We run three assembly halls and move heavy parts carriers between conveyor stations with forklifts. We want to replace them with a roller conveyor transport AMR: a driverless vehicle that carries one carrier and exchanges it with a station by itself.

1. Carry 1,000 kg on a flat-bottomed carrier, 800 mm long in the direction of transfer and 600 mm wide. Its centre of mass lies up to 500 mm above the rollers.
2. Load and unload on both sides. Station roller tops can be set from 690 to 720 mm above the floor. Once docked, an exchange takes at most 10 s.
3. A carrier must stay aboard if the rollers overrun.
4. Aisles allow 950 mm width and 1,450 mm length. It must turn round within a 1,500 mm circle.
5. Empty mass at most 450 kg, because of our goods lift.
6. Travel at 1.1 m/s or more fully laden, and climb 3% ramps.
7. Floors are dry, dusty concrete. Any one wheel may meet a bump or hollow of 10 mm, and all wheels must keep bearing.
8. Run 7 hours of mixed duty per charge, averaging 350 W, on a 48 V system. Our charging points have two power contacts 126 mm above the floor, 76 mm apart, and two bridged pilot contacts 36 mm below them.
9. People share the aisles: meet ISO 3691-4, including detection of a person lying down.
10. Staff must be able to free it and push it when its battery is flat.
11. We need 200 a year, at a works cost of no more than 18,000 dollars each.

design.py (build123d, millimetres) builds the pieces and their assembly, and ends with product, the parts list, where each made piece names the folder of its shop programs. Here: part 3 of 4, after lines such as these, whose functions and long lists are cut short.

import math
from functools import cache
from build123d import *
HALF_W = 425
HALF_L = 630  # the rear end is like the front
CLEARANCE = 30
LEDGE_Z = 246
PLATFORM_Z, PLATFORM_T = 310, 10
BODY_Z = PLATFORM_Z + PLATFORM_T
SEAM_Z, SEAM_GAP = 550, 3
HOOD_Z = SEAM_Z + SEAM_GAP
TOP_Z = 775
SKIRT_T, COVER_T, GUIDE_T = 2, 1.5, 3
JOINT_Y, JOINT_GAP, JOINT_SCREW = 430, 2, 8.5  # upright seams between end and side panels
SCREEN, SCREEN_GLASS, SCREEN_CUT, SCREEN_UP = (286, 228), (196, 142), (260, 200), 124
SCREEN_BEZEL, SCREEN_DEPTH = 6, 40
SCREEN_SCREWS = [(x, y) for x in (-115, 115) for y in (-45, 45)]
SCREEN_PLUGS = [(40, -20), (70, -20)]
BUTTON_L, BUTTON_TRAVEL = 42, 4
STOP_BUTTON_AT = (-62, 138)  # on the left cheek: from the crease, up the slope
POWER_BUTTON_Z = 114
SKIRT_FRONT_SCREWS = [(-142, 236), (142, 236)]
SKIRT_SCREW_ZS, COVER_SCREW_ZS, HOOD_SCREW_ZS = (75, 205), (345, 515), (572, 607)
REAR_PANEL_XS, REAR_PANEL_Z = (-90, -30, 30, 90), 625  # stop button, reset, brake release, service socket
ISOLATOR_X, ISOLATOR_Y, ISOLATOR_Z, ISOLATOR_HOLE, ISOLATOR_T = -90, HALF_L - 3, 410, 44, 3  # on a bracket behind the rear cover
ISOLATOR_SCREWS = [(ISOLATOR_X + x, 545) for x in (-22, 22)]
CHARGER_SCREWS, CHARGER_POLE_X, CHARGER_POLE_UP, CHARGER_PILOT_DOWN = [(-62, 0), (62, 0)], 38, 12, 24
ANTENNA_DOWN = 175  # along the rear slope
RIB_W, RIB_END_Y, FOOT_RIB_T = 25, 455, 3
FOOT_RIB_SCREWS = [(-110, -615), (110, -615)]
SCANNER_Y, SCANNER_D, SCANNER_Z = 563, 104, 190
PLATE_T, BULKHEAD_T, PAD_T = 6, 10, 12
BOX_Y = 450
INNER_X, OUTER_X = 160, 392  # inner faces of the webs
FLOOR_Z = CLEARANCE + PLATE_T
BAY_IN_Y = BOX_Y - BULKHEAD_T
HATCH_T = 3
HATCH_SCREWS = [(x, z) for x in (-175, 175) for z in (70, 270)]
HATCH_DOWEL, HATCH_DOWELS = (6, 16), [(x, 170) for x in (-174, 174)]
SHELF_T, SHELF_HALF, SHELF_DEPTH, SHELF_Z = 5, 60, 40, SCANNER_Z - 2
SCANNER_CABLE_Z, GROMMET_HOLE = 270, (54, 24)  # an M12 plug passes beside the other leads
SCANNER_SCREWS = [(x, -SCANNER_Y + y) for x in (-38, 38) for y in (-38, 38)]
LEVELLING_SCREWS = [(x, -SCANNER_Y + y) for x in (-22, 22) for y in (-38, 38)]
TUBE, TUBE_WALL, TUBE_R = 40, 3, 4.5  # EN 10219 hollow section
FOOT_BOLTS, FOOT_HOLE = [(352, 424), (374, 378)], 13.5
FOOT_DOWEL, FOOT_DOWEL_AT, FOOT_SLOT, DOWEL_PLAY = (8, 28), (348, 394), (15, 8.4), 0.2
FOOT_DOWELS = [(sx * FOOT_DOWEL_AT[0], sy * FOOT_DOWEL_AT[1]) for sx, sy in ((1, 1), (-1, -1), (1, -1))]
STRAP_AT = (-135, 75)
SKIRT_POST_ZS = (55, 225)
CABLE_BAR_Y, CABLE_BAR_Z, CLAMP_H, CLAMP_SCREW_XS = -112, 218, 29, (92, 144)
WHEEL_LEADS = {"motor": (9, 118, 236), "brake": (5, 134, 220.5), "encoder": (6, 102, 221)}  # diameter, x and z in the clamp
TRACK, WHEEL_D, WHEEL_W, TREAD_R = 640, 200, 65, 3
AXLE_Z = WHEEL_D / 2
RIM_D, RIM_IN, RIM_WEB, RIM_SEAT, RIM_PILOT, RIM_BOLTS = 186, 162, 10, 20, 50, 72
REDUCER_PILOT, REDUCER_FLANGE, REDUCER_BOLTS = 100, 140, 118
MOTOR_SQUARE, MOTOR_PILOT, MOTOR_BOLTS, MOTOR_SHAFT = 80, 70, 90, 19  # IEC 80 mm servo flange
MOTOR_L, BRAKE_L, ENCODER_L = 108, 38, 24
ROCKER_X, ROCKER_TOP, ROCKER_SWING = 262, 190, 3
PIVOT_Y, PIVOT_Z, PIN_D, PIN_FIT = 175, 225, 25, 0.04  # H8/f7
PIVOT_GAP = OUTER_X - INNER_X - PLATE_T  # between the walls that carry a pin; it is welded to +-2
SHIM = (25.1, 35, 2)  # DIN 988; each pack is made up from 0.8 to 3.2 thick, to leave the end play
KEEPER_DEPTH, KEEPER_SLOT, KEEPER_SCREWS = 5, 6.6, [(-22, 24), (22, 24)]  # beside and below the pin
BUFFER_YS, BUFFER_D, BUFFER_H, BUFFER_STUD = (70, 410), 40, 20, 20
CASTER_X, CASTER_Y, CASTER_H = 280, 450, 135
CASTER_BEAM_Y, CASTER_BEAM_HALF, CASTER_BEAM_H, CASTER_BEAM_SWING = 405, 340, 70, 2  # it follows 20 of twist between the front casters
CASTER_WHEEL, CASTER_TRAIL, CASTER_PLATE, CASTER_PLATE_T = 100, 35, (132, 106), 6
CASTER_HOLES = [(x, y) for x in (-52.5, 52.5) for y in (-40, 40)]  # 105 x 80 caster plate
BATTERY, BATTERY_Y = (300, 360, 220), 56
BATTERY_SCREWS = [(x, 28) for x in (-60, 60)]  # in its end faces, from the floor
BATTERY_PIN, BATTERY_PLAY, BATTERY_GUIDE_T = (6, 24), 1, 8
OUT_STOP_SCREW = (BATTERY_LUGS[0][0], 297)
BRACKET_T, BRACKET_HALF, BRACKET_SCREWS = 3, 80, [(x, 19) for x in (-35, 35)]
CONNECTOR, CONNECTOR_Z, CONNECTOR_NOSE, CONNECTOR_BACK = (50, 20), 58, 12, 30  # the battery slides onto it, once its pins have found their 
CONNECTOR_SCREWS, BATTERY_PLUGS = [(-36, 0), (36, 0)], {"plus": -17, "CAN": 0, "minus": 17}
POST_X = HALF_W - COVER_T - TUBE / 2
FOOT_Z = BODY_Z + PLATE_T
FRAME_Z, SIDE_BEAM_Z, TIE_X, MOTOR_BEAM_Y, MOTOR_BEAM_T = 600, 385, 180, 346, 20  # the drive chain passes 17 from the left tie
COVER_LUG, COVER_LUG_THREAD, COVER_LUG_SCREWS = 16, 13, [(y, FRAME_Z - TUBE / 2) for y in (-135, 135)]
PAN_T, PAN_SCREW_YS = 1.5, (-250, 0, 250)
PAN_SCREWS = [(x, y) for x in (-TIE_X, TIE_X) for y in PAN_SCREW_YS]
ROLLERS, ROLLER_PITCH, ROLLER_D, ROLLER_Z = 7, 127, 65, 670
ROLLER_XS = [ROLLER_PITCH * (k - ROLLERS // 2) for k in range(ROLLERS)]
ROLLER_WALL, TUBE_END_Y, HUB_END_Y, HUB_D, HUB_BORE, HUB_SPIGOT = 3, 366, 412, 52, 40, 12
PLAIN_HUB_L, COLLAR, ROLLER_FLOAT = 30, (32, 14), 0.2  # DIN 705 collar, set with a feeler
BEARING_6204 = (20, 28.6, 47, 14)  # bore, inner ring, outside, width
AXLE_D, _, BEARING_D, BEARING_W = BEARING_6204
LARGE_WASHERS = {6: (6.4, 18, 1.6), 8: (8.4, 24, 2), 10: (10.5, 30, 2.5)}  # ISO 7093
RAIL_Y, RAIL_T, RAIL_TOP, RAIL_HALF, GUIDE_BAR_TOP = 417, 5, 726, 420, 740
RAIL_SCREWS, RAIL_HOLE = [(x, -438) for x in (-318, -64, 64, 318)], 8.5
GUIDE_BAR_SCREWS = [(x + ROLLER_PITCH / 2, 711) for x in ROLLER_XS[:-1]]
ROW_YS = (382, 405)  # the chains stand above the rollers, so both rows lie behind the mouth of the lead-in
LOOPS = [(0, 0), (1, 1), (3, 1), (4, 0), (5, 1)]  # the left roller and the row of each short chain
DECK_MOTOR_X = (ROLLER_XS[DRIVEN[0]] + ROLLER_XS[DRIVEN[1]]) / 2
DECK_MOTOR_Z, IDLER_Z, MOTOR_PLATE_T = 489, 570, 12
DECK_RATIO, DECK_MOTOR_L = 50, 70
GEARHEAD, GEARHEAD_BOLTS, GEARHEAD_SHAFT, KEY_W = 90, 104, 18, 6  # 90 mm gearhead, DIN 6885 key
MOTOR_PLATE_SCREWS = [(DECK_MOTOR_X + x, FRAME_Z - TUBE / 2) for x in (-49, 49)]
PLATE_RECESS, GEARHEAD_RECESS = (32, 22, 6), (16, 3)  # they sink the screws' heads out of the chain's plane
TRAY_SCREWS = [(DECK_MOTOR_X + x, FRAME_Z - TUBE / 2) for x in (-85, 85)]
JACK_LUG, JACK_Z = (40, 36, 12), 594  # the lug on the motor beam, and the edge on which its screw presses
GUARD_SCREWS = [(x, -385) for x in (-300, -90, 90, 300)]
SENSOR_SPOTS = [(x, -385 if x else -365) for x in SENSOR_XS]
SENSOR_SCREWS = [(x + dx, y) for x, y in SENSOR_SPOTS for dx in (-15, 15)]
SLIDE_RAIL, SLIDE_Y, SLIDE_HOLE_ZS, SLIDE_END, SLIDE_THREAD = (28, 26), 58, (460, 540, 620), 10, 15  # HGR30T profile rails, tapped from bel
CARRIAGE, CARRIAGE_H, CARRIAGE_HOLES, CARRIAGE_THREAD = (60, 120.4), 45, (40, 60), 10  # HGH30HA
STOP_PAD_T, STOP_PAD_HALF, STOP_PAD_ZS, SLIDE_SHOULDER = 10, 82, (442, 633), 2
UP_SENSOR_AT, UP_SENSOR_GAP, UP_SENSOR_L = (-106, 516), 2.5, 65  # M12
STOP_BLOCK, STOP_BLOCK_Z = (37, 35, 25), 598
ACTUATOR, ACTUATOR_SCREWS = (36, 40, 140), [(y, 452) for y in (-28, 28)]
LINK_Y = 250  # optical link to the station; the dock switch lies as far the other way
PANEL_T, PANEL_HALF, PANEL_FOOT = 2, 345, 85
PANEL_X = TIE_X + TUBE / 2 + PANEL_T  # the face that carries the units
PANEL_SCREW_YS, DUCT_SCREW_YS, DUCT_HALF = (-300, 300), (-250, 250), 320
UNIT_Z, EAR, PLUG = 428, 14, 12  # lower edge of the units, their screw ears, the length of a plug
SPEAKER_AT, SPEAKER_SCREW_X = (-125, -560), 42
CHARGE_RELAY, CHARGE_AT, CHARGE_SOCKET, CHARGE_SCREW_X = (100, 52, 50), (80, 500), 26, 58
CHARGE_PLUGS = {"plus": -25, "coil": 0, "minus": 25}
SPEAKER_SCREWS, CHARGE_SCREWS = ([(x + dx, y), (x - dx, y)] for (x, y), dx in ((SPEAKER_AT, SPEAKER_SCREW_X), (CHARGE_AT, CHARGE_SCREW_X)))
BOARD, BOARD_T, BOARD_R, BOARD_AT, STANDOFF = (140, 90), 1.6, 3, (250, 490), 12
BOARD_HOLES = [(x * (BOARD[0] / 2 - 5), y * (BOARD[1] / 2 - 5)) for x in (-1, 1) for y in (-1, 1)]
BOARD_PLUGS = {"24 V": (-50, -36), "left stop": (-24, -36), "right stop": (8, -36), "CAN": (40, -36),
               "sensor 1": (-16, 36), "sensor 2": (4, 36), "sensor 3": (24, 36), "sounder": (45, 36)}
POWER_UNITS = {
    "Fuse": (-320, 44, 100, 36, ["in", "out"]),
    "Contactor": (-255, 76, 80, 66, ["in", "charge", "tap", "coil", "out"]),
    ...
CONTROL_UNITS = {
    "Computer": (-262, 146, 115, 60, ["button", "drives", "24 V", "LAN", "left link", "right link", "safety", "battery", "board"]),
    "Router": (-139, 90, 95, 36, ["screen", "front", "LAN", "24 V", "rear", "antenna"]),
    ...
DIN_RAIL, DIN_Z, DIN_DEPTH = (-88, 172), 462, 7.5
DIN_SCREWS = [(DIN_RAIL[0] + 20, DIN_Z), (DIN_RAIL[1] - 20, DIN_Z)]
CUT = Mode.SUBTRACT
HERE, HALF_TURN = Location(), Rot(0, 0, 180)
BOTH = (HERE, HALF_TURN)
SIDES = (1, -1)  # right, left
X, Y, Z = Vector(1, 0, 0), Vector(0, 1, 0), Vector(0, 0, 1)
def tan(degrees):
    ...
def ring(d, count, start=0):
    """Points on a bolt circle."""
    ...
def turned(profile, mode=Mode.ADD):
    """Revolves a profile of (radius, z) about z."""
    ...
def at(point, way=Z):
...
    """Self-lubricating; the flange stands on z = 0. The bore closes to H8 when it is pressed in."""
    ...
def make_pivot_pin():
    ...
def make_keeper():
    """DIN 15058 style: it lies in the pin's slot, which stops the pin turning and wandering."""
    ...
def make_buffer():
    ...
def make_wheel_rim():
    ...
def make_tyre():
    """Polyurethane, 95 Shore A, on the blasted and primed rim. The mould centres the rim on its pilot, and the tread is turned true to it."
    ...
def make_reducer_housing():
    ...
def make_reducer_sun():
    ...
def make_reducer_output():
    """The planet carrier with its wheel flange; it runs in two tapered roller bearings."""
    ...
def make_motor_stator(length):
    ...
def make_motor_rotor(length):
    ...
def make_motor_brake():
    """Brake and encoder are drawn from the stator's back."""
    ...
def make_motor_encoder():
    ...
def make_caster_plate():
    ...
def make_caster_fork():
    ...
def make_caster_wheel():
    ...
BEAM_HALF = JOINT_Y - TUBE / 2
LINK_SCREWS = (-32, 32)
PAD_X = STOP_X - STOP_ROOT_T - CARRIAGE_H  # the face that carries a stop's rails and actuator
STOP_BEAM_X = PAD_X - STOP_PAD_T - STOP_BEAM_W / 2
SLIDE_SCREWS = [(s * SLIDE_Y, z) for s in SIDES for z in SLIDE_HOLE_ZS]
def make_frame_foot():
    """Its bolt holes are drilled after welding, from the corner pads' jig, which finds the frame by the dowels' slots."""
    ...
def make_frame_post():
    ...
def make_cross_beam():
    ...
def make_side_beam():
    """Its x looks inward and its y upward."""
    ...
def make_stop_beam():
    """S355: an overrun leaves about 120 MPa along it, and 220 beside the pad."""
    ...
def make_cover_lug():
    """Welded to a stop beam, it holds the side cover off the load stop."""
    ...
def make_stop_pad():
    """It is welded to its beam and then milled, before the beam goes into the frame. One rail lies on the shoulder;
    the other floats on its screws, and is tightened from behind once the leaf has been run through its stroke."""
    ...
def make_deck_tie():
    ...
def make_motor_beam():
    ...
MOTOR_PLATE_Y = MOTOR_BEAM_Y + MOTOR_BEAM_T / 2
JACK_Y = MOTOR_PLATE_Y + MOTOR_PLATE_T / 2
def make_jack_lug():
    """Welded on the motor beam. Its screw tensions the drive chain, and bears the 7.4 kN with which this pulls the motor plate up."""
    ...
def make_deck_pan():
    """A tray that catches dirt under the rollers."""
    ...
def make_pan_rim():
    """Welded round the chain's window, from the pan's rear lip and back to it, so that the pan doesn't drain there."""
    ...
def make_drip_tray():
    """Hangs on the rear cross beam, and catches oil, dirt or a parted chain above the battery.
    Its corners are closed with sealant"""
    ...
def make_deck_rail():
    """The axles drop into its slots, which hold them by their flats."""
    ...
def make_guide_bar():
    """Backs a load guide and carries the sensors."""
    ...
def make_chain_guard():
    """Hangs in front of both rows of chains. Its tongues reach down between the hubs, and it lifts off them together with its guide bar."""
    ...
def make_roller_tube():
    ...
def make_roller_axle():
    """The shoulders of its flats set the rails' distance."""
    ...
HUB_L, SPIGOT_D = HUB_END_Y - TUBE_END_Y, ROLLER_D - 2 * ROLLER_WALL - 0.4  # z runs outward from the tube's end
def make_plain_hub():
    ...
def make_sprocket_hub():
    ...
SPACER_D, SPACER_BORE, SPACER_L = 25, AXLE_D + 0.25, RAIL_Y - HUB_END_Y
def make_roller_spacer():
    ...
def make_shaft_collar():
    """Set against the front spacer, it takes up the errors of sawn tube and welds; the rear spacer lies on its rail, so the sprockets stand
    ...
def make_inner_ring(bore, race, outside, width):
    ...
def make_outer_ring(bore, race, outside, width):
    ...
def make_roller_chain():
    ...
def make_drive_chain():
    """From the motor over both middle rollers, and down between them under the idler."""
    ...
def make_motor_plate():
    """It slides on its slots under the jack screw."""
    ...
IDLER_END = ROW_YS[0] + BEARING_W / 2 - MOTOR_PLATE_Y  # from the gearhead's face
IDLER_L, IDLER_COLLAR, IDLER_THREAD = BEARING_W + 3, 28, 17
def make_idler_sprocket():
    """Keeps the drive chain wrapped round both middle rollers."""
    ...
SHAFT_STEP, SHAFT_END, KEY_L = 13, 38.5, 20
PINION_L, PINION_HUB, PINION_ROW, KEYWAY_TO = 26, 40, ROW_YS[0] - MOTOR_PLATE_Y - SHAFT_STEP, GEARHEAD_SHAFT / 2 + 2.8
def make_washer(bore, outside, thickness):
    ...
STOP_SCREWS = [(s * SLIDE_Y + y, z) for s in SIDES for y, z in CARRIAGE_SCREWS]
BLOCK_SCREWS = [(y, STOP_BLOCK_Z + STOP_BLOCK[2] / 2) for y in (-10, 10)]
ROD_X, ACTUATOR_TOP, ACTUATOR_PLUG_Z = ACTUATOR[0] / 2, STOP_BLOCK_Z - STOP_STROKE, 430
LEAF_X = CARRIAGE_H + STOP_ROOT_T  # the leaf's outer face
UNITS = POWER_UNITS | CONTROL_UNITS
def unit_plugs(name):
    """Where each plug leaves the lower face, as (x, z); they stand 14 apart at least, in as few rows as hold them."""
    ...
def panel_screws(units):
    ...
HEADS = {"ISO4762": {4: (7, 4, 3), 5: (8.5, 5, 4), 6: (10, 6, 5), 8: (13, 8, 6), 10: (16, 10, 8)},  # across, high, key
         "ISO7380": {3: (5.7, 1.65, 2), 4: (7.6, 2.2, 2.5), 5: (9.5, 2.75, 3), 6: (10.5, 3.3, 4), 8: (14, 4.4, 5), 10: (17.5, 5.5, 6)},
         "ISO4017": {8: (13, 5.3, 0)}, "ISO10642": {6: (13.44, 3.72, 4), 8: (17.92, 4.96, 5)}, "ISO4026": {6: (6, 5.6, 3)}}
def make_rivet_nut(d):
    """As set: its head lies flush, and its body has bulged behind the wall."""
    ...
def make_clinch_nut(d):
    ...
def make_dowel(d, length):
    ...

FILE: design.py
@cache
def make_screw(name):
    standard, size = name.split(" M")
    d, length = map(int, size.split("x"))
    across, high, key = HEADS[standard][d]
    with BuildPart() as part:
        shank = [(0, -length), (d / 2 - 0.5, -length), (d / 2, 0.5 - length), (d / 2, 0)]
        if standard == "ISO4762":
            turned([*shank, (across / 2, 0), (across / 2, 0.9 * high), (0.45 * across, high), (0, high)])
        elif standard == "ISO7380":
            turned([*shank, (across / 2, 0), (across / 2, 0.15 * high), (0.42 * across, 0.55 * high), (0.62 * key, high), (0, high)])
        elif standard == "ISO10642":
            turned([*shank[:3], (d / 2, -high), (across / 2, 0), (0, 0)])
        else:
            turned([*shank, (0, 0)])
        with BuildSketch(Plane.XY.offset(0 if standard in ("ISO10642", "ISO4026") else high)):
            RegularPolygon((key or across) / 2, 6, major_radius=False)
        extrude(amount=-0.55 * high if key else -high, mode=CUT if key else Mode.ADD)
    return part.part


# ================================================================ where each copy stands: right before left, front before rear
def frame(origin, x, z):
    return Plane(origin, x, z).location


def mirror_pair(place):
    """place(side) is drawn on the right; the left copy is turned round and keeps its y."""
    return [place(1), HALF_TURN * place(-1)]


CORNERS = [HERE, HALF_TURN, Rot(180, 0, 0), Rot(0, 180, 0)]  # for flat pieces drawn at the rear right
WHEELS = both([frame((TRACK / 2, 0, AXLE_Z), Y, X)])
WHEEL_MOTOR_BACKS = [wheel * Pos(0, 0, MOTOR_FACE - MOTOR_L) for wheel in WHEELS]
CASTERS = [Pos(s * CASTER_X, y, 0) for y in (-CASTER_BEAM_Y, CASTER_Y) for s in SIDES]
# right rocker, left rocker, caster beam: z runs toward the keeper, and y down
PIVOTS = [*[frame((s * BOSS_X, PIVOT_Y, PIVOT_Z), -Y * s, X * s) for s in SIDES], frame((0, PIVOT_WALL_Y - PIVOT_GAP / 2, CASTER_BEAM_Z), X, Y)]
FRONT_ENDS, REAR_ENDS = ([frame((x, s * TUBE_END_Y, ROLLER_Z), X, Y * s) for x in ROLLER_XS] for s in (-1, 1))
HUB_ENDS = [end * Pos(0, 0, PLAIN_HUB_L) for end in FRONT_ENDS] + [end * Pos(0, 0, HUB_L) for end in REAR_ENDS]
DECK_MOTOR = frame((DECK_MOTOR_X, MOTOR_PLATE_Y, DECK_MOTOR_Z), -X, Y)
DECK_MOTOR_BACK = DECK_MOTOR * HALF_TURN * Pos(0, 0, MOTOR_FACE - DECK_MOTOR_L)
IDLER = DECK_MOTOR * Pos(0, IDLER_Z - DECK_MOTOR_Z)
STOPS = both([Pos(PAD_X, 0, 0)])
SLIDES = [stop * Pos(0, s * SLIDE_Y, 0) for stop in STOPS for s in SIDES]
CONTROL_PLATE, POWER_PLATE = both([Plane.YZ.offset(PANEL_X).location])
BOARD_PLACE = CONTROL_PLATE * Pos(*BOARD_AT, STANDOFF - PANEL_T)
SCREEN_PLACE = CONSOLE.location * Pos(0, SCREEN_UP)
SCANNERS = both([Pos(0, -SCANNER_Y, SCANNER_Z)])
REAR_STOP, RESET, RELEASE, SERVICE = (HALF_TURN * frame((x, -HALF_L, REAR_PANEL_Z), X, -Y) for x in REAR_PANEL_XS)
ISOLATOR = frame((ISOLATOR_X, ISOLATOR_Y, ISOLATOR_Z), -X, Y)
UP_SENSORS = [stop * at((0, *UP_SENSOR_AT), X) for stop in STOPS]
POWER_BUTTON, CHARGER = both([frame((0, -HALF_L, POWER_BUTTON_Z), X, -Y)])
STOP_BUTTONS = [CHEEK * Pos(*STOP_BUTTON_AT), REAR_STOP]
ANTENNA = HALF_TURN * REAR_TOP.location * Pos(0, -ANTENNA_DOWN)
BATTERY_PLACE = Pos(0, sum(BATTERY_ENDS) / 2, FLOOR_Z)
BATTERY_CONNECTOR = frame((0, BATTERY_Y - BRACKET_T, FLOOR_Z + CONNECTOR_Z), X, -Y)
LINKS, DOCK_SWITCHES = (both([Pos(POST_X, s * LINK_Y, SIDE_BEAM_Z + TUBE / 2)]) for s in SIDES)
JACK = Pos(DECK_MOTOR_X, JACK_Y, JACK_Z)
SENSORS = [HALF_TURN * Pos(x, y, GUIDE_BAR_TOP) for x, y in SENSOR_SPOTS]
UNIT_PLACES = {name: (POWER_PLATE if name in POWER_UNITS else CONTROL_PLATE) * Pos(UNITS[name][0], UNIT_Z) for name in UNITS}
FLIP = Rot(180, 0, 0)

PLACES = {
    "Floor": [Pos(0, 0, CLEARANCE)],
    "Inner web": [Pos(INNER_X, 0, 0), Pos(-INNER_X - PLATE_T, 0, 0)],
    "Outer web": [Pos(OUTER_X, 0, 0), Pos(-OUTER_X - PLATE_T, 0, 0)],
    "Front bulkhead": [Pos(0, -BAY_IN_Y, 0)],
    "Rear bulkhead": [HALF_TURN * Pos(0, -BAY_IN_Y, 0)],
    "Corner pad": [Pos(0, 0, PLATFORM_Z - PAD_T / 2) * corner for corner in CORNERS],
    "Caster pad": [caster * Pos(0, 0, CASTER_H) for caster in CASTERS],
    "Pivot wall": [Pos(0, PIVOT_WALL_Y, 0)],
    "Cross tie": [p for y, z in BUFFERS for p in mirror_pair(lambda s: frame((INNER_X + PLATE_T, s * y, z + BUFFER_H + TUBE / 2), Y, X))],
    "Skirt post": both([Pos((HALF_W - SKIRT_T + OUTER_X + PLATE_T) / 2, s * JOINT_Y, SKIRT_POST_ZS[0]) for s in SIDES]),
    "Rocker buffer": [Pos(s * BUFFER_X, y, z) for y, z in BUFFERS for s in SIDES],
    "Cable bar": [Pos(0, CABLE_BAR_Y, CABLE_BAR_Z)],
    "Cable clamp": [Pos(0, CABLE_BAR_Y, CABLE_BAR_Z) * half for half in BOTH],
    "Hatch": both([Pos(0, -BOX_Y, 0)]),
    "Scanner shelf": list(BOTH),
    "Skirt bracket": list(BOTH),
    "Hatch dowel": both([at((x, -BAY_IN_Y, z), -Y) for x, z in HATCH_DOWELS]),
    "Frame dowel": [Pos(*p, PLATFORM_Z - 10) for p in FOOT_DOWELS],
    "Grommet": both([frame((0, -BOX_Y, SCANNER_CABLE_Z), X, -Y)]),
    "Safety scanner": SCANNERS,
    "Scanner window": SCANNERS,
    "Battery": [BATTERY_PLACE],
    "Battery guide": [Pos(0, 0, FLOOR_Z + BATTERY_GUIDE_T / 2) * side for side in CORNERS[::3]],
    "Battery ledge": [Pos(0, 0, FLOOR_Z + BATTERY[2] + 2 + PLATE_T / 2) * side for side in CORNERS[::3]],
    "Battery stop": [Pos(0, BAY_IN_Y, 0)],
    "Battery bracket": [Pos(0, BATTERY_ENDS[0], FLOOR_Z) * HALF_TURN, Pos(0, BATTERY_ENDS[1], FLOOR_Z)],
    "Battery connector": [BATTERY_CONNECTOR],
    "Antistatic strap": [Pos(OUTER_X + PLATE_T, *STRAP_AT)],
    **dict.fromkeys(["Platform", "Edge trim"], [Pos(0, 0, PLATFORM_Z)]),
    # running gear
    "Rocker plate": [Pos(ROCKER_X, 0, 0), Pos(-ROCKER_X - PAD_T, 0, 0)],
    "Caster beam": [frame((-CASTER_BEAM_HALF, -CASTER_BEAM_Y, CASTER_BEAM_Z), Y, X)],
    "Pivot boss": PIVOTS,
    "Pivot bush": [pivot * end * Pos(0, 0, BOSS_HALF) for pivot in PIVOTS for end in (HERE, FLIP)],
    "Pivot shim": [pivot * end * Pos(0, 0, PIVOT_GAP / 2 - SHIM[2]) for pivot in PIVOTS for end in (HERE, FLIP)],
    "Pivot pin": [pivot * Pos(0, 0, -PIVOT_GAP / 2 - PIN_PAST) for pivot in PIVOTS],
    "Pin keeper": [pivot * Pos(0, 0, PIVOT_GAP / 2 + PLATE_T) for pivot in PIVOTS],
    **dict.fromkeys(["Reducer housing", "Reducer sun", "Reducer output", "Wheel motor stator", "Wheel motor rotor", "Wheel rim", "Tyre"], WHEELS),
    **dict.fromkeys(["Wheel motor brake", "Wheel motor encoder"], WHEEL_MOTOR_BACKS),

    "Caster plate": CASTERS,
    "Caster fork": CASTERS,
    "Caster wheel": [caster * at((0, CASTER_TRAIL, CASTER_WHEEL / 2), X * s) for caster in CASTERS for s in SIDES],
    # upper frame
    "Frame foot": [Pos(0, 0, BODY_Z + PLATE_T / 2) * corner for corner in CORNERS],
    "Frame washer": [Pos(sx * x, sy * y, FOOT_Z) for sx in SIDES for sy in SIDES for x, y in FOOT_BOLTS],
    "Frame post": [Pos(x * POST_X, y * JOINT_Y, FOOT_Z) * (HERE if x > 0 else HALF_TURN) for x, y in ((1, 1), (-1, -1), (1, -1), (-1, 1))],
    "Cross beam": both([frame((TUBE / 2 - POST_X, -JOINT_Y, FRAME_Z - TUBE / 2), Y, X)]),
    "Side beam": both([frame((POST_X, -BEAM_HALF, SIDE_BEAM_Z), -X, Y)]),
    "Stop beam": both([frame((STOP_BEAM_X, -BEAM_HALF, FRAME_Z - TUBE / 2), -X, Y)]),
    "Stop pad": STOPS,
    "Cover lug": both([frame((HALF_W - COVER_T, *p), Y, X) for p in COVER_LUG_SCREWS]),
    "Deck tie": both([frame((TIE_X, -BEAM_HALF, FRAME_Z - TUBE / 2), -X, Y)]),
    "Motor beam": [frame((TUBE / 2 - TIE_X, MOTOR_BEAM_Y, FRAME_Z - TUBE / 2), Y, X)],
    "Jack lug": [Pos(DECK_MOTOR_X, 0, FRAME_Z)],
    "Jack nut": [Pos(DECK_MOTOR_X, JACK_Y, FRAME_Z + JACK_LUG[2])],
    # roller deck
    "Deck pan": [Pos(0, 0, FRAME_Z)],
    "Pan rim": [Pos(DECK_MOTOR_X, 0, FRAME_Z + PAN_T)],
    "Drip tray": [Pos(DECK_MOTOR_X, 0, 0)],
    **dict.fromkeys(["Deck rail", "Guide bar"], list(BOTH)),
    "Rail washer": both([Pos(*p, FRAME_Z + RAIL_T) for p in RAIL_SCREWS]),
    "Chain guard": [HALF_TURN],
    **dict.fromkeys(["Roller tube", "Roller axle"], [frame((x, 0, ROLLER_Z), X, Y) for x in ROLLER_XS]),
    "Plain hub": FRONT_ENDS,
    "Sprocket hub": REAR_ENDS,
    **dict.fromkeys(["Bearing inner ring", "Bearing outer ring"], [end * Pos(0, 0, -BEARING_W) for end in HUB_ENDS]),
    "Roller spacer": HUB_ENDS,
    "Shaft collar": [end * Pos(0, 0, SPACER_L + ROLLER_FLOAT) for end in HUB_ENDS[:ROLLERS]],
    "Axle washer": [end * Pos(0, 0, RAIL_Y + RAIL_T - TUBE_END_Y) for end in FRONT_ENDS + REAR_ENDS],
    "Roller chain": [Pos(ROLLER_XS[k], ROW_YS[row], ROLLER_Z) for k, row in LOOPS],
    "Drive chain": [Pos(DECK_MOTOR_X, ROW_YS[0], ROLLER_Z)],
    "Motor plate": [Pos(DECK_MOTOR_X, MOTOR_PLATE_Y, DECK_MOTOR_Z)],
    "Idler sprocket": [IDLER * Pos(0, 0, IDLER_END - IDLER_L)],
    "Idler washer": [IDLER * Pos(0, 0, IDLER_END)],
    "Idler axle": [IDLER],
    **dict.fromkeys(["Idler bearing inner ring", "Idler bearing outer ring"], [IDLER * Pos(0, 0, IDLER_END - BEARING_W)]),
    **dict.fromkeys(["Gearhead housing", "Gearhead shaft", "Shaft key"], [DECK_MOTOR]),
    **dict.fromkeys(["Gearhead sun", "Deck motor stator", "Deck motor rotor"], [DECK_MOTOR * HALF_TURN]),
    **dict.fromkeys(["Deck motor brake", "Deck motor encoder"], [DECK_MOTOR_BACK]),
    "Motor sprocket": [DECK_MOTOR * Pos(0, 0, SHAFT_STEP)],
    "Sprocket washer": [DECK_MOTOR * Pos(0, 0, SHAFT_STEP + PINION_L)],
    "Motor plate washer": [at((x, MOTOR_PLATE_Y + MOTOR_PLATE_T - PLATE_RECESS[2], z), Y) for x, z in MOTOR_PLATE_SCREWS],
    "Load sensor": SENSORS,
    "Reflector": [Pos(x, y, GUIDE_BAR_TOP) for x, y in SENSOR_SPOTS],
    # load stops
    **dict.fromkeys(["Load stop", "Stop block", "Stop actuator", "Stop actuator rod"], STOPS),
    **dict.fromkeys(["Linear guide rail", "Linear guide carriage"], SLIDES),
    "Stop sensor": UP_SENSORS,
    "Sensor nut": [sensor * Pos(0, 0, -STOP_PAD_T) * FLIP for sensor in UP_SENSORS],
    "Optical link": LINKS,
    "Dock switch": DOCK_SWITCHES,
    # electrics
    "Power plate": [POWER_PLATE],
    "Control plate": [CONTROL_PLATE],
    **{name: [place] for name, place in UNIT_PLACES.items()},
    "DIN rail": [CONTROL_PLATE * Pos(0, DIN_Z)],
    "Cable duct": both([Pos(PANEL_X + PANEL_FOOT / 2, 0, BODY_Z + PANEL_T)]),
    "Interface board": [BOARD_PLACE],
    "Board standoff": [BOARD_PLACE * Pos(*p, -STANDOFF) for p in BOARD_HOLES],
    "Sounder": [Pos(*SPEAKER_AT, BODY_Z)],
    "Charge relay": [Pos(*CHARGE_AT, BODY_Z)],
    # skin
    "End skirt": [HERE],
    "Rear skirt": [HALF_TURN],
    "End cover": [HERE],
    "Rear cover": [HALF_TURN],
    **dict.fromkeys(["Side skirt", "Side cover", "Load guide"], list(BOTH)),
    "Skirt ledge": both([Pos(0, 0, LEDGE_Z)]),
    "Foot rib": both([Pos(0, 0, BODY_Z)]),
    "Seam rib": both([Pos(0, 0, SEAM_Z - COVER_T)]) + both([Pos(0, 0, HOOD_Z)]),
    "Seam seal": both([Pos(0, 0, SEAM_Z)]),
    "Front hood wall": [HERE],
    "Console": [HERE],
    "Front hood top": [Pos(0, 0, TOP_Z)],
    "Rear hood wall": [HALF_TURN],
    "Rear hood top": [HALF_TURN],
    "Touchscreen": [SCREEN_PLACE],
    "Screen glass": [SCREEN_PLACE],
    "Screen clamp": [SCREEN_PLACE * half for half in BOTH],
    "Emergency stop button": STOP_BUTTONS,
    "Emergency stop head": STOP_BUTTONS,
    "Power button": [POWER_BUTTON],
    "Reset button": [RESET],
    "Brake release switch": [RELEASE],
    "Service socket": [SERVICE],
    "Isolator bracket": [HERE],
    "Isolator switch": [ISOLATOR],
    "Charging block": [CHARGER],
    "Charging contact": [CHARGER * Pos(s * CHARGER_POLE_X, CHARGER_POLE_UP, 10) for s in SIDES],
    "Pilot contact": [CHARGER * Pos(s * CHARGER_POLE_X, -CHARGER_PILOT_DOWN, 10) for s in SIDES],
    "Antenna": [ANTENNA],
    "Antenna nut": [ANTENNA * Pos(0, 0, -COVER_T) * FLIP],
    "Ring nut": [*[p * Pos(0, 0, -COVER_T) * FLIP for p in (*STOP_BUTTONS, RESET, RELEASE, SERVICE)], ISOLATOR, POWER_BUTTON * Pos(0, 0, -SKIRT_T) * FLIP],
}


def side_screws(y, zs):
    """On both sides of the front end."""
    return [at((s * HALF_W, -y, z), X * s) for s in SIDES for z in zs]


def flank_screws(zs):
    """At both ends of the right side."""
    return [at((HALF_W, s * (JOINT_Y - JOINT_SCREW), z), X) for s in SIDES for z in zs]


SCREWS = {
    "Caster screw": ("ISO4762 M10x16", [caster * at((*p, CASTER_H - CASTER_PLATE_T), -Z) for caster in CASTERS for p in CASTER_HOLES]),
    "Reducer screw": ("ISO4762 M8x25", [wheel * at((*p, PLATE_OUT - PAD_T), -Z) for wheel in WHEELS for p in ring(REDUCER_BOLTS, 6)]),
    "Wheel screw": ("ISO4762 M8x20", [wheel * Pos(*p, RIM_SEAT + RIM_WEB) for wheel in WHEELS for p in ring(RIM_BOLTS, 6)]),
    "Wheel motor screw": ("ISO4762 M5x20", [wheel * at((*p, MOTOR_FACE - 10), -Z) for wheel in WHEELS for p in ring(MOTOR_BOLTS, 4, 45)]),
    "Keeper screw": ("ISO4762 M6x12", [keeper * Pos(*p, PLATE_T) for keeper in PLACES["Pin keeper"] for p in KEEPER_SCREWS]),
    "Strap screw": ("ISO7380 M6x10", [at((OUTER_X + PLATE_T + 3, *STRAP_AT), X)]),
    "Clamp screw": ("ISO4762 M5x35", [clamp * Pos(x, 0, CLAMP_H) for clamp in PLACES["Cable clamp"] for x in CLAMP_SCREW_XS]),
    "Bracket screw": ("ISO4762 M6x10", [Pos(*p, FLOOR_Z + BRACKET_T) for p in BRACKET_FLOOR_SCREWS]),
    "Connector screw": ("ISO7380 M4x8", [BATTERY_CONNECTOR * Pos(*p, 3) for p in CONNECTOR_SCREWS]),
    "Battery screw": ("ISO4762 M6x12", [at((x, BATTERY_ENDS[1] + BRACKET_T, FLOOR_Z + z), Y) for x, z in BATTERY_SCREWS]),
    "Battery stop screw": ("ISO10642 M6x16", [at((OUT_STOP_SCREW[0], BOX_Y, OUT_STOP_SCREW[1]), Y)]),
    "Hatch screw": ("ISO4762 M6x12", both([at((x, -BOX_Y - HATCH_T, z), -Y) for x, z in HATCH_SCREWS])),
    "Scanner screw": ("ISO7380 M5x16", both([at((*p, SHELF_Z - SHELF_T), -Z) for p in SCANNER_SCREWS])),
    "Levelling screw": ("ISO4026 M6x10", both([at((*p, SCANNER_Z - 10), -Z) for p in LEVELLING_SCREWS])),
    "Charger screw": ("ISO7380 M5x8", [CHARGER * at((*p, -SKIRT_T), -Z) for p in CHARGER_SCREWS]),
    "Frame bolt": ("ISO4762 M10x30", [washer * Pos(0, 0, LARGE_WASHERS[10][2]) for washer in PLACES["Frame washer"]]),
    "Pan screw": ("ISO7380 M5x12", [Pos(*p, FRAME_Z + PAN_T) for p in PAN_SCREWS]),
    "Tray screw": ("ISO7380 M5x12", [at((x, BOX_Y + PAN_T, z), Y) for x, z in TRAY_SCREWS]),
    "Rail screw": ("ISO4762 M6x20", [washer * Pos(0, 0, LARGE_WASHERS[6][2]) for washer in PLACES["Rail washer"]]),
    "Guide bar screw": ("ISO4762 M5x10", both([at((x, -RAIL_Y - 2 * RAIL_T, z), -Y) for x, z in GUIDE_BAR_SCREWS])),
    "Axle bolt": ("ISO4017 M8x16", [washer * Pos(0, 0, LARGE_WASHERS[8][2]) for washer in PLACES["Axle washer"]]),
    "Collar screw": ("ISO4026 M6x8", [collar * at((0, AXLE_D / 2 + 8, COLLAR[1] / 2), Y) for collar in PLACES["Shaft collar"]]),
    "Guard screw": ("ISO7380 M4x8", [HALF_TURN * at((*p, GUIDE_BAR_TOP - RAIL_T - 2), -Z) for p in GUARD_SCREWS]),
    "Sensor screw": ("ISO7380 M4x30", [HALF_TURN * Pos(*p, GUIDE_BAR_TOP + 26) for p in SENSOR_SCREWS]),
    "Reflector screw": ("ISO7380 M4x8", [Pos(*p, GUIDE_BAR_TOP + 3) for p in SENSOR_SCREWS]),
    "Gearhead screw": ("ISO7380 M8x20", [DECK_MOTOR * Pos(*p, MOTOR_PLATE_T - GEARHEAD_RECESS[1]) for p in ring(GEARHEAD_BOLTS, 4, 45)]),
    "Deck motor screw": ("ISO4762 M5x20", [DECK_MOTOR * at((*p, MOTOR_FACE - 10), -Z) for p in ring(MOTOR_BOLTS, 4, 45)]),
    "Sprocket screw": ("ISO4762 M6x12", [DECK_MOTOR * Pos(0, 0, SHAFT_STEP + PINION_L + 2)]),
    "Idler screw": ("ISO4762 M8x16", [IDLER * Pos(0, 0, IDLER_END + LARGE_WASHERS[8][2])]),
    "Jack screw": ("ISO4762 M10x30", [JACK * Pos(0, 0, 30)]),
    "Motor plate screw": ("ISO7380 M10x25", [washer * Pos(0, 0, 2) for washer in PLACES["Motor plate washer"]]),
    "Slide rail screw": ("ISO4762 M8x20", [stop * at((-STOP_PAD_T, *p), -X) for stop in STOPS for p in SLIDE_SCREWS]),
    "Carriage screw": ("ISO10642 M8x16", [stop * at((LEAF_X, *p), X) for stop in STOPS for p in STOP_SCREWS]),
    "Block screw": ("ISO10642 M6x20", [stop * at((LEAF_X, *p), X) for stop in STOPS for p in BLOCK_SCREWS]),
    "Actuator screw": ("ISO4762 M5x12", [stop * at((5, *p), X) for stop in STOPS for p in ACTUATOR_SCREWS]),
    "Push rod screw": ("ISO4762 M6x35", [stop * Pos(ROD_X, 0, STOP_BLOCK_Z + STOP_BLOCK[2]) for stop in STOPS]),
    "Link screw": ("ISO7380 M3x6", [unit * Pos(0, y, 3) for unit in LINKS + DOCK_SWITCHES for y in LINK_SCREWS]),
    "Power unit screw": ("ISO7380 M4x8", [POWER_PLATE * Pos(*p, 3) for p in panel_screws(POWER_UNITS)]),
    "Control unit screw": ("ISO7380 M4x8", [CONTROL_PLATE * Pos(*p, 3) for p in panel_screws(CONTROL_UNITS)]),
    "DIN rail screw": ("ISO7380 M4x8", [CONTROL_PLATE * Pos(*p, 1) for p in DIN_SCREWS]),
    "Board screw": ("ISO7380 M3x6", [BOARD_PLACE * Pos(*p, BOARD_T) for p in BOARD_HOLES]),
    "Duct screw": ("ISO7380 M5x12", both([Pos(PANEL_X + PANEL_FOOT / 2, y, BODY_Z + PANEL_T + 2) for y in DUCT_SCREW_YS])),
    "Plate screw": ("ISO7380 M5x12", both([at((PANEL_X, y, FRAME_Z - TUBE / 2), X) for y in PANEL_SCREW_YS])),
    "Sounder screw": ("ISO7380 M4x12", [Pos(*p, BODY_Z + 3) for p in SPEAKER_SCREWS]),
    "Relay screw": ("ISO7380 M4x12", [Pos(*p, BODY_Z + 3) for p in CHARGE_SCREWS]),
    "Isolator screw": ("ISO7380 M5x12", [Pos(*p, BODY_Z + ISOLATOR_T) for p in ISOLATOR_SCREWS]),
    "Screen screw": ("ISO7380 M4x8", [SCREEN_PLACE * at((*p, -SCREEN_DEPTH - 2), -Z) for p in SCREEN_SCREWS]),
    "Foot rib screw": ("ISO7380 M5x16", both([at((*p, PLATFORM_Z), -Z) for p in FOOT_RIB_SCREWS])),
    "Shelf screw": ("ISO7380 M5x8", both([at((x, -HALF_L, z), -Y) for x, z in SKIRT_FRONT_SCREWS])),
    "End skirt screw": ("ISO7380 M5x12", both(side_screws(JOINT_Y + JOINT_SCREW, SKIRT_SCREW_ZS))),
    "Side skirt screw": ("ISO7380 M5x12", both(flank_screws(SKIRT_SCREW_ZS))),
    "End cover screw": ("ISO7380 M5x12", both(side_screws(JOINT_Y + JOINT_SCREW, COVER_SCREW_ZS))),
    "Side cover screw": ("ISO7380 M5x12", both(flank_screws(COVER_SCREW_ZS) + [at((HALF_W, *p), X) for p in ((0, SIDE_BEAM_Z), *COVER_LUG_SCREWS)])),
    "Hood screw": ("ISO7380 M5x12", both(side_screws(JOINT_Y, HOOD_SCREW_ZS))),
}
PLACES |= {name: places for name, (size, places) in SCREWS.items()}


def under(depth, *names):
    """The places that lie this deep under the heads of these screws."""
    return [place * Pos(0, 0, -depth) for name in names for place in PLACES[name]]


NUTS = {  # thread, the piece that they are set in, places
    "Skirt rivet nut": (5, "Skirt post", under(SKIRT_T, "End skirt screw", "Side skirt screw")),
    "Buffer rivet nut": (8, "Cross tie", [place * FLIP for place in under(-BUFFER_H, "Rocker buffer")]),
    "Post rivet nut": (5, "Frame post", [place for place in under(COVER_T, "End cover screw", "Side cover screw", "Hood screw") if abs(place.position.Y) > BEAM_HALF]),
    "Beam rivet nut": (5, "Side beam", both([at((POST_X + TUBE / 2, 0, SIDE_BEAM_Z), X)])),
    "Tie rivet nut": (5, "Deck tie", under(PAN_T, "Pan screw") + under(PANEL_T, "Plate screw")),
    "Rail rivet nut": (6, "Cross beam", under(RAIL_T, "Rail washer")),
    "Tray rivet nut": (5, "Cross beam", under(PAN_T, "Tray screw")),
    "Power plate nut": (4, "Power plate", [place * FLIP for place in under(3 + PANEL_T, "Power unit screw")]),
    "Control plate nut": (4, "Control plate", [place * FLIP for place in under(3 + PANEL_T, "Control unit screw") + under(1 + PANEL_T, "DIN rail screw")]),
    "Shelf nut": (5, "Skirt bracket", [place * FLIP for place in under(SKIRT_T + HATCH_T, "Shelf screw")]),
    "Foot rib nut": (5, "Foot rib", [place * FLIP for place in under(PLATFORM_T + FOOT_RIB_T, "Foot rib screw")]),
}
PLACES |= {name: places for name, (d, host, places) in NUTS.items()}


def listed_as(name):
    """The robot shakes, so every screw comes with a locking patch."""
    return f"{name}, thread lock" if name in SCREWS else name


def placed(name, shape):
    return [place * shape for place in PLACES[name]]


def screws(name):
    return placed(name, make_screw(SCREWS[name][0]))


def nuts(name):
    return placed(name, (make_rivet_nut if "rivet" in name else make_clinch_nut)(NUTS[name][0]))


# ================================================================ cables
LANES = [BODY_Z + z for z in (14, 21, 28, 35, 42, 49, 56)]  # heights in the ducts
FRONT, REAR = -1, 1
DROP_X = PANEL_X + 73  # leads from the sides drop into the ducts here, clear of the units
LOOP_XS, LOOP_ZS = (170, 215), (450, 590)  # the hoods' service loops
RED, BLACK, ORANGE, GREEN, GREY, YELLOW, VIOLET = (f"{colour} rubber" for colour in ("red", "black", "orange", "green", "grey", "yellow", "violet"))


def spot(place, *point):
    return (place * Pos(*point)).position


def socket(unit, plug):
    """The way from a unit's plug down to its duct. Each way is a list of corners; the last one stands over the lane."""
    x, z = unit_plugs(unit)[plug]
    return [spot(UNIT_PLACES[unit], x, -PLUG, z)]


def header(plug, out=45, along=0):
    x, y = BOARD_PLUGS[plug]
    return [spot(BOARD_PLACE, x + along, y, z) for z in (BOARD_T, out)]


def lead(place, point, reach, *more):
    """From a plug that points along -z of its place, straight out and on through more corners."""
    return [spot(place, *point), spot(place, *point[:2], point[2] - reach), *map(Vector, more)]


def hood_lead(place, point, reach):
    """From a hood's fitting through a hanging loop with 280 of slack or more: the hood lifts 250 off with its leads plugged in."""
    way, (low, high) = lead(place, point, reach), LOOP_ZS
    x, y = way[-1].X, way[-1].Y
    return [*way, *[Vector(a, y, z) for a, z in ((x, low), (LOOP_XS[0], low), (LOOP_XS[0], high), (LOOP_XS[1], high))]]


def harness(runs):
    """Each run drops from both its ends to the freest lane, and crosses from side to side at the y that it names."""
    cables, taken = [], {z: set() for z in LANES}
    for d, colour, start, end, *rest in runs:
        crossing, body = [*rest, None, None][:2]
        a, b = (Vector(way[-1].X, way[-1].Y) for way in (start, end))
        plan_way = [a, *([Vector(p.X, crossing) for p in (a, b) if abs(p.Y - crossing) > 0.1] if crossing else []), b]
        steps = [p + (q - p) * (n / 200) for p, q in zip(plan_way, plan_way[1:]) for n in range(200)]
        cells = {(p.X // 8, p.Y // 8) for p in steps}
        lane = min(LANES, key=lambda z: len(cells & taken[z]))
        taken[lane] |= cells
        cables.append(cable(d, colour, [*start, *[p + Z * lane for p in plan_way], *end[::-1]], body))
    return cables


def cable(d, colour, corners, body=None):
    """Straight between its corners, with bends of over three diameters; its far end may ride on a rocker, and then flexes behind its clamp."""
    through = [["chassis", corners[0], (corners[1] - corners[0]).normalized()]]
    for before, corner, after in zip(corners, corners[1:], corners[2:]):
        u, v = (corner - before).normalized(), (after - corner).normalized()
        back = min(3.3 * d * tan(u.get_angle(v) / 2), (corner - through[-1][1]).length - 0.5, (after - corner).length - 0.5)
        if u.get_angle(v) > 1:
            through += [["chassis", corner - u * back, u], ["chassis", corner + v * back, v]]
    through.append(["chassis", corners[-1], (corners[-1] - corners[-2]).normalized()])
    if body:
        fixed, (x, y, z) = through[:-3], through[-4][1]
        clamped = [["chassis", Vector(x, CABLE_BAR_Y + 10, z), Y]] if y < CABLE_BAR_Y else []
        through = fixed + clamped + [[body, *point[1:]] for point in through[-2:]]
    return {"d": d, "finish": colour, "through": [[name, [round(c, 2) for c in p], [round(c, 4) for c in way]] for name, p, way in through]}


def run_to(d, colour, start, end, body=None):
    """A run whose far end stands beyond the ducts; it turns toward that end at its y."""
    return d, colour, start, end, end[-1].Y, body


def wheel_lead(side, name, y):
    """From a wheel motor's plug up, forward through its clamp, and up through the platform."""
    plug, (_, x, z) = spot(WHEEL_MOTOR_BACKS[SIDES.index(side)], 0, PLUG_TOP, MOTOR_PLUGS[name]), WHEEL_LEADS[name]
    across = [Vector(side * x, 0, z)] if abs(plug.X - side * x) > 1 else []
    return [plug, Vector(plug.X, 0, z), *across, Vector(side * x, y, z)]


def scanner_lead(end, side):
    """Through the grommet and round a loop under the platform: the hatch comes 220 off with its leads plugged in."""
    return [Vector(side * x, end * y, SCANNER_CABLE_Z) for x, y in ((10, SCANNER_Y - 62), (10, 240), (55, 240), (55, 405))]


def sensor_lead(k, x, y):
    plug, behind = spot(SENSORS[k], 0, -17, 13), RAIL_Y + 19
    return [plug, Vector(plug.X, behind, plug.Z), *([Vector(x, behind, plug.Z)] if abs(plug.X - x) > 1 else []), Vector(x, behind, 715), Vector(x, y, 640)]


def actuator_lead(k, y):
    return [spot(STOPS[k], x, y, ACTUATOR_PLUG_Z) for x in (-PLUG, DROP_X - PAD_X)]


def up_lead(k):
    y, z = UP_SENSOR_AT
    plug, drop, low = CARRIAGE_H - UP_SENSOR_GAP - UP_SENSOR_L - PLUG, DROP_X - PAD_X, UNIT_Z - 22
    return [spot(STOPS[k], a, y, b) for a, b in ((plug, z), (drop + 32, z), (drop + 32, low), (drop, low))]


def stop_runs(k, name, y):
    """An actuator's motor cores pass the safety controller's relay; its 3.3 V feedback goes straight to the board. The sensor has a cable of its own."""
    safety, plug = "Safety controller", f"{name} stop"
    ys = [y and y + 7 * n for n in range(3)]
    return [(5, GREY, header(plug, along=-6), socket(safety, f"{plug} in")), (5, GREY, socket(safety, plug), actuator_lead(k, 3), ys[0]),
            (5, GREY, header(plug, along=3), actuator_lead(k, -3), ys[1]), (4, YELLOW, socket(safety, f"{name} up"), up_lead(k), ys[2])]


def side_lead(place):
    return [spot(place, x, 0, 18) for x in (-17 - PLUG, DROP_X - POST_X)]


def relay_lead(pole, y):
    x, top = CHARGE_AT[0] + CHARGE_PLUGS[pole], BODY_Z + CHARGE_RELAY[2] + PLUG
    return [Vector(x, CHARGE_AT[1], top), Vector(x, CHARGE_AT[1], top + 35), Vector(x, y, top + 35)]


def skirt_lead(place, depth):
    """From a skirt's fitting through a loop in its nose, and up through its ledge: the skirt comes 220 off with the lead plugged in."""
    end, (x, y) = math.copysign(1, place.position.Y), CHARGE_AT
    turn = HALF_L - depth - 38
    return [spot(place, 0, 0, -depth), *[Vector(end * a, end * b, POWER_BUTTON_Z) for a, b in ((0, turn), (-150, turn), (-150, y), (x, y))]]


def button_lead():
    """It joins the front scanner's two leads in their grommet."""
    way, z = skirt_lead(POWER_BUTTON, 30), SCANNER_CABLE_Z
    x, y = way[-1].X, way[-1].Y
    return [*way, Vector(x, y, z), Vector(x, y + 28, z), Vector(0, y + 28, z), Vector(0, -356, z)]


def battery_lead(name):
    return [spot(BATTERY_CONNECTOR, BATTERY_PLUGS[name], 0, z) for z in (CONNECTOR_BACK, CONNECTOR_BACK + 45)]


def wheel_runs(side, name, y):
    amplifier, rocker = f"{name.title()} amplifier", f"{name} rocker"
    sources = {"motor": socket(amplifier, "motor"), "brake": socket("Brake relay", name), "encoder": socket(amplifier, "encoder")}
    return [*[(WHEEL_LEADS[plug][0], colour, sources[plug], wheel_lead(side, plug, CABLE_BAR_Y - 55), y - further, rocker) for plug, colour, further in (("motor", ORANGE, 0), ("brake", BLACK, 9), ("encoder", GREEN, 16))],
            (5, BLACK, socket(amplifier, "brake"), socket("Brake relay", f"{name} in"), y - 98), (5, YELLOW, socket(amplifier, "speed"), socket("Safety controller", f"{name} speed"), y - 108)]


def cables():
    safety, busbar = "Safety controller", "Busbar block"
    return harness([
        # 48 V
        (9, RED, socket("Fuse", "in"), battery_lead("plus"), 384),
        run_to(9, RED, socket("Fuse", "out"), lead(ISOLATOR, (14, 0, -45 - PLUG), 40)),
        run_to(9, RED, socket("Contactor", "in"), lead(ISOLATOR, (-14, 0, -45 - PLUG), 55)),
        (9, RED, socket("Contactor", "out"), socket(busbar, "plus")),
        (9, BLACK, socket(busbar, "minus"), battery_lead("minus"), 394),
        (7, RED, socket("Contactor", "tap"), socket("Control fuse", "in")),
        (5, RED, socket("Control fuse", "out"), socket("Converter", "plus")),
        (5, BLACK, socket(busbar, "converter"), socket("Converter", "minus")),
        (9, BLACK, socket(busbar, "left"), socket("Left amplifier", "48 V")),
        (9, BLACK, socket(busbar, "right"), socket("Right amplifier", "48 V")),
        (7, BLACK, socket(busbar, "deck"), socket("Deck driver", "48 V")),
        run_to(7, RED, socket("Contactor", "charge"), relay_lead("plus", 436)),
        run_to(7, BLACK, socket(busbar, "charge"), relay_lead("minus", 444)),
        run_to(5, YELLOW, socket(safety, "charge"), relay_lead("coil", 452)),
        # motors, brakes and encoders
        *wheel_runs(1, "right", -358), *wheel_runs(-1, "left", -381),
        *[(d, colour, socket("Deck driver", name), [spot(DECK_MOTOR_BACK, 0, PLUG_TOP, MOTOR_PLUGS[name])], y)
          for name, d, colour, y in (("motor", 7, ORANGE, 358), ("brake", 5, BLACK, 366), ("encoder", 5, GREEN, 373))],
        *stop_runs(0, "right", None), *stop_runs(1, "left", 412),
        # 24 V
        (7, BLACK, socket("Converter", "24 V"), socket("Terminals", "in"), -428),
        (5, BLACK, socket("Terminals", "computer"), socket("Computer", "24 V")),
        (5, BLACK, socket("Terminals", "router"), socket("Router", "24 V")),
        (5, BLACK, socket("Terminals", "safety"), socket(safety, "24 V")),
        (5, BLACK, socket("Terminals", "board"), header("24 V")),
        (5, BLACK, socket("Terminals", "drives"), socket("Right amplifier", "24 V"), -420),
        (5, BLACK, socket("Right amplifier", "24 V out"), socket("Left amplifier", "24 V")),
        (5, BLACK, socket("Left amplifier", "24 V out"), socket("Deck driver", "24 V")),
        run_to(5, BLACK, socket("Terminals", "release"), hood_lead(RELEASE, (0, 3, -30), 70)),
        (5, BLACK, socket("Terminals", "brakes"), socket("Brake relay", "release")),
        run_to(5, BLACK, socket("Terminals", "socket"), hood_lead(SERVICE, (0, 0, -30), 80)),
        run_to(5, BLACK, socket("Terminals", "screen"), hood_lead(SCREEN_PLACE, (*SCREEN_PLUGS[0], -SCREEN_DEPTH - PLUG), 22)),
        # stop circuit, two channels in each cable
        run_to(5, YELLOW, socket(safety, "front stop"), hood_lead(STOP_BUTTONS[0], (0, 0, -BUTTON_L), 25)),
        run_to(5, YELLOW, socket(safety, "rear stop"), hood_lead(STOP_BUTTONS[1], (0, 0, -BUTTON_L), 20)),
        run_to(4, YELLOW, socket(safety, "reset"), hood_lead(RESET, (0, 0, -30), 39)),
        run_to(4, YELLOW, socket(safety, "release"), hood_lead(RELEASE, (0, -3, -30), 60)),
        (4, YELLOW, socket(safety, "right dock"), side_lead(DOCK_SWITCHES[0])),
        (4, YELLOW, socket(safety, "left dock"), side_lead(DOCK_SWITCHES[1]), 396),
        run_to(6, YELLOW, socket(safety, "front scanner"), scanner_lead(FRONT, 1)),
        run_to(6, YELLOW, socket(safety, "rear scanner"), scanner_lead(REAR, 1)),
        (5, YELLOW, socket(safety, "coil"), socket("Contactor", "coil"), 428),
        (5, YELLOW, socket(safety, "brakes"), socket("Brake relay", "coil")),
        (4, YELLOW, socket(safety, "wheel STO"), socket("Right amplifier", "STO"), -436),
        (4, YELLOW, socket("Right amplifier", "STO out"), socket("Left amplifier", "STO")),
        (4, YELLOW, socket(safety, "deck STO"), socket("Deck driver", "STO"), 350),
        # CAN and Ethernet
        (5, VIOLET, socket("Computer", "drives"), socket("Right amplifier", "CAN"), -443),
        (5, VIOLET, socket("Right amplifier", "CAN out"), socket("Left amplifier", "CAN")),
        (5, VIOLET, socket("Left amplifier", "CAN out"), socket("Deck driver", "CAN")),
        (5, VIOLET, socket("Computer", "board"), header("CAN")),
        (5, VIOLET, socket("Computer", "battery"), battery_lead("CAN"), -351),
        (5, GREEN, socket("Computer", "LAN"), socket("Router", "LAN")),
        (5, GREEN, socket("Computer", "safety"), socket(safety, "computer")),
        run_to(5, GREEN, socket("Router", "screen"), hood_lead(SCREEN_PLACE, (*SCREEN_PLUGS[1], -SCREEN_DEPTH - PLUG), 32)),
        run_to(6, GREEN, socket("Router", "front"), scanner_lead(FRONT, -1)),
        run_to(6, GREEN, socket("Router", "rear"), scanner_lead(REAR, -1)),
        run_to(3, BLACK, socket("Router", "antenna"), hood_lead(ANTENNA, (0, 0, -14), 44)),
        # sensors and signals
        run_to(4, GREY, header("sensor 1", 55), sensor_lead(2, -335, 456)),
        run_to(4, GREY, header("sensor 2", 55), sensor_lead(1, 0, 462)),
        run_to(4, GREY, header("sensor 3", 55), sensor_lead(0, 335, 468)),
        run_to(4, GREY, header("sounder", 55), [Vector(*SPEAKER_AT, BODY_Z + 34), Vector(*SPEAKER_AT, BODY_Z + 85), Vector(SPEAKER_AT[0], -500, BODY_Z + 85)]),
        run_to(4, GREY, socket("Computer", "button"), button_lead()),
        (4, GREY, socket("Computer", "right link"), side_lead(LINKS[0])),
        (4, GREY, socket("Computer", "left link"), side_lead(LINKS[1]), -450),
    ]) + [cable(11, ORANGE, [*skirt_lead(CHARGER, 16), Vector(*CHARGE_AT, BODY_Z - 2)])]


# ================================================================ words for the product
def copies(name, *numbers):
    """The copies of a piece with these numbers, or all of them."""
    return [f"{listed_as(name)}-{n}" for n in numbers or range(1, len(PLACES[name]) + 1)]


def share(name, k, parts=2):
    """The k-th of equal shares of a piece's copies, counted from 1."""
    each = len(PLACES[name]) // parts
    return copies(name, *range((k - 1) * each + 1, k * each + 1))


def numbered(k, *names):
    return [f"{listed_as(name)}-{k}" for name in names]

def set_in(name):
    """Joins each nut to the copy that it sits in: of tubes, the one whose axis is nearest."""
    _, host, places = NUTS[name]
    if "rivet" not in name:
        return [[copy, nut, "press"] for k, copy in enumerate(copies(host), 1) for nut in share(name, k, len(PLACES[host]))]
    off = lambda p: math.hypot(p.X, p.Y) + 1000 * (p.Z < 0)
    nearest = lambda place: min(zip(PLACES[host], copies(host)), key=lambda tube: off((tube[0].inverse() * place).position))[1]
    return [[nut, nearest(place), "stake"] for nut, place in zip(copies(name), places)]


def joined(how, first, *others):
    return [[first, other, how] for other in others]


def put(names, way=None, travel=60, **words):
    names = [names] if isinstance(names, str) else names
    return {"put": names, **({"from": [round(c, 4) for c in way], "travel": travel} if way is not None else {}), **words}


def piece_of(copy):
    return copy.rsplit("-", 1)[0].split(",")[0]


def axis_of(copy):
    return Plane(PLACES[piece_of(copy)][int(copy.rsplit("-", 1)[1]) - 1]).z_dir


def drive_in(names, travel=None):
    """Steps that bring screws, nuts or panel parts in along their own axes."""
    steps = {}
    for copy in names:
        steps.setdefault(tuple(round(c, 4) + 0 for c in axis_of(copy)), []).append(copy)
    size = SCREWS.get(piece_of(names[0]))
    return [put(some, way, travel or int(size[0].split("x")[-1]) + 1) for way, some in steps.items()]


def group(name, *steps):
    return {"group": name, "steps": list(steps)}


def made(name, material, finish, **words):
    return {name: {"folder": name.lower().replace(" ", "_"), "material": material, "finish": finish, **words}}


def bought(names, what, finish, grams, **words):
    """Parts of one bought unit; finish and grams may be given for each."""
    names = [names] if isinstance(names, str) else names
    each = lambda value, k: value[k] if isinstance(value, tuple) else value
    return {name: {"bought": what, "finish": each(finish, k), "grams": each(grams, k), **{w: each(v, k) for w, v in words.items() if each(v, k)}} for k, name in enumerate(names)}


def fine_thread(d, start, end, male=True):
    return [{"male": male, "d": d, "pitch": 1, "from": [0, 0, start], "to": [0, 0, end]}]


def hinge(name, on, point, axis, **words):
    return {"name": name, "type": "hinge", "on": on, "moves": name, "at": list(point), "axis": list(axis), **words}


S235, S355, DC01, DX51D = "mild steel S235", "structural steel S355", "steel DC01", "galvanised steel DX51D"
WHITE, SKIRT_GREY, DARK, ZINC = "#f7f7f7 paint", "#626266 paint", "#3c3c3f paint", "zinc steel"
HANDS = ((1, "right", 1), (2, "left", -1))
CASTER_NAMES = ["front right", "front left", "rear right", "rear left"]
SKIRTS, COVERS = ["End skirt-1", "Rear skirt-1"], ["End cover-1", "Rear cover-1"]
ROLLER_NUMBERS = range(1, ROLLERS + 1)


if __name__ == "__main__":
    assembly = Compound(children=[
        *placed("Floor", make_floor()),  # Floor
        *placed("Inner web", make_inner_web()),  # Inner web
        *placed("Outer web", make_outer_web()),  # Outer web
        *placed("Front bulkhead", make_front_bulkhead()),  # Front bulkhead
        *placed("Rear bulkhead", make_rear_bulkhead()),  # Rear bulkhead
        *placed("Corner pad", make_corner_pad()),  # Corner pad
        *placed("Caster pad", make_caster_pad()),  # Caster pad
        *placed("Pivot wall", make_pivot_wall()),  # Pivot wall
        *placed("Cross tie", make_cross_tie()),  # Cross tie
        *placed("Skirt post", make_skirt_post()),  # Skirt post
        *placed("Rocker buffer", make_buffer()),  # Rocker buffer
        *placed("Cable bar", make_cable_bar()),  # Cable bar
        *placed("Cable clamp", make_cable_clamp()),  # Cable clamp
        *placed("Hatch", make_hatch()),  # Hatch
        *placed("Scanner shelf", make_scanner_shelf()),  # Scanner shelf
        *placed("Skirt bracket", make_skirt_bracket()),  # Skirt bracket
        *placed("Hatch dowel", make_dowel(*HATCH_DOWEL)),  # Hatch dowel
        *placed("Frame dowel", make_dowel(*FOOT_DOWEL)),  # Frame dowel
        *placed("Grommet", make_grommet()),  # Grommet
        *placed("Safety scanner", make_scanner()),  # Safety scanner
        *placed("Scanner window", make_scanner_window()),  # Scanner window
        *placed("Battery", make_battery()),  # Battery
        *placed("Battery bracket", make_battery_bracket()),  # Battery bracket
        *placed("Battery connector", make_battery_connector()),  # Battery connector
        *placed("Battery guide", make_battery_guide()),  # Battery guide
        *placed("Battery ledge", make_battery_ledge()),  # Battery ledge
        *placed("Battery stop", make_battery_stop()),  # Battery stop
        *placed("Antistatic strap", make_antistatic_strap()),  # Antistatic strap
        *placed("Platform", make_platform()),  # Platform
        *placed("Edge trim", make_edge_trim()),  # Edge trim
        *placed("Rocker plate", make_rocker_plate()),  # Rocker plate
        *placed("Caster beam", make_caster_beam()),  # Caster beam
        *placed("Pivot boss", make_pivot_boss()),  # Pivot boss
        *placed("Pivot bush", make_pivot_bush()),  # Pivot bush
        *placed("Pivot shim", make_washer(*SHIM)),  # Pivot shim
        *placed("Pivot pin", make_pivot_pin()),  # Pivot pin
        *placed("Pin keeper", make_keeper()),  # Pin keeper
        *placed("Reducer housing", make_reducer_housing()),  # Reducer housing
        *placed("Reducer sun", make_reducer_sun()),  # Reducer sun
        *placed("Reducer output", make_reducer_output()),  # Reducer output
        *placed("Wheel motor stator", make_motor_stator(MOTOR_L)),  # Wheel motor stator
        *placed("Wheel motor rotor", make_motor_rotor(MOTOR_L)),  # Wheel motor rotor
        *placed("Wheel rim", make_wheel_rim()),  # Wheel rim
        *placed("Tyre", make_tyre()),  # Tyre
        *placed("Wheel motor brake", make_motor_brake()),  # Wheel motor brake
        *placed("Wheel motor encoder", make_motor_encoder()),  # Wheel motor encoder
        *placed("Caster plate", make_caster_plate()),  # Caster plate
        *placed("Caster fork", make_caster_fork()),  # Caster fork
        *placed("Caster wheel", make_caster_wheel()),  # Caster wheel
        *placed("Frame foot", make_frame_foot()),  # Frame foot
        *placed("Frame washer", make_washer(*LARGE_WASHERS[10])),  # Frame washer
        *placed("Frame post", make_frame_post()),  # Frame post
        *placed("Cross beam", make_cross_beam()),  # Cross beam
        *placed("Side beam", make_side_beam()),  # Side beam
        *placed("Stop beam", make_stop_beam()),  # Stop beam
        *placed("Stop pad", make_stop_pad()),  # Stop pad
        *placed("Cover lug", make_cover_lug()),  # Cover lug
        *placed("Deck tie", make_deck_tie()),  # Deck tie
        *placed("Motor beam", make_motor_beam()),  # Motor beam
        *placed("Jack lug", make_jack_lug()),  # Jack lug
        *placed("Jack nut", make_ring_nut(10, 16, 8.4)),  # Jack nut
        *placed("Deck pan", make_deck_pan()),  # Deck pan
        *placed("Pan rim", make_pan_rim()),  # Pan rim
        *placed("Drip tray", make_drip_tray()),  # Drip tray
        *placed("Deck rail", make_deck_rail()),  # Deck rail
        *placed("Guide bar", make_guide_bar()),  # Guide bar
        *placed("Rail washer", make_washer(*LARGE_WASHERS[6])),  # Rail washer
        *placed("Chain guard", make_chain_guard()),  # Chain guard
        *placed("Roller tube", make_roller_tube()),  # Roller tube
        *placed("Roller axle", make_roller_axle()),  # Roller axle
        *placed("Plain hub", make_plain_hub()),  # Plain hub
        *placed("Sprocket hub", make_sprocket_hub()),  # Sprocket hub
        *placed("Bearing inner ring", make_inner_ring(*BEARING_6204)),  # Bearing inner ring
        *placed("Bearing outer ring", make_outer_ring(*BEARING_6204)),  # Bearing outer ring
        *placed("Roller spacer", make_roller_spacer()),  # Roller spacer
        *placed("Shaft collar", make_shaft_collar()),  # Shaft collar
        *placed("Axle washer", make_washer(*LARGE_WASHERS[8])),  # Axle washer
        *placed("Roller chain", make_roller_chain()),  # Roller chain
        *placed("Drive chain", make_drive_chain()),  # Drive chain
        *placed("Motor plate", make_motor_plate()),  # Motor plate
        *placed("Idler sprocket", make_idler_sprocket()),  # Idler sprocket
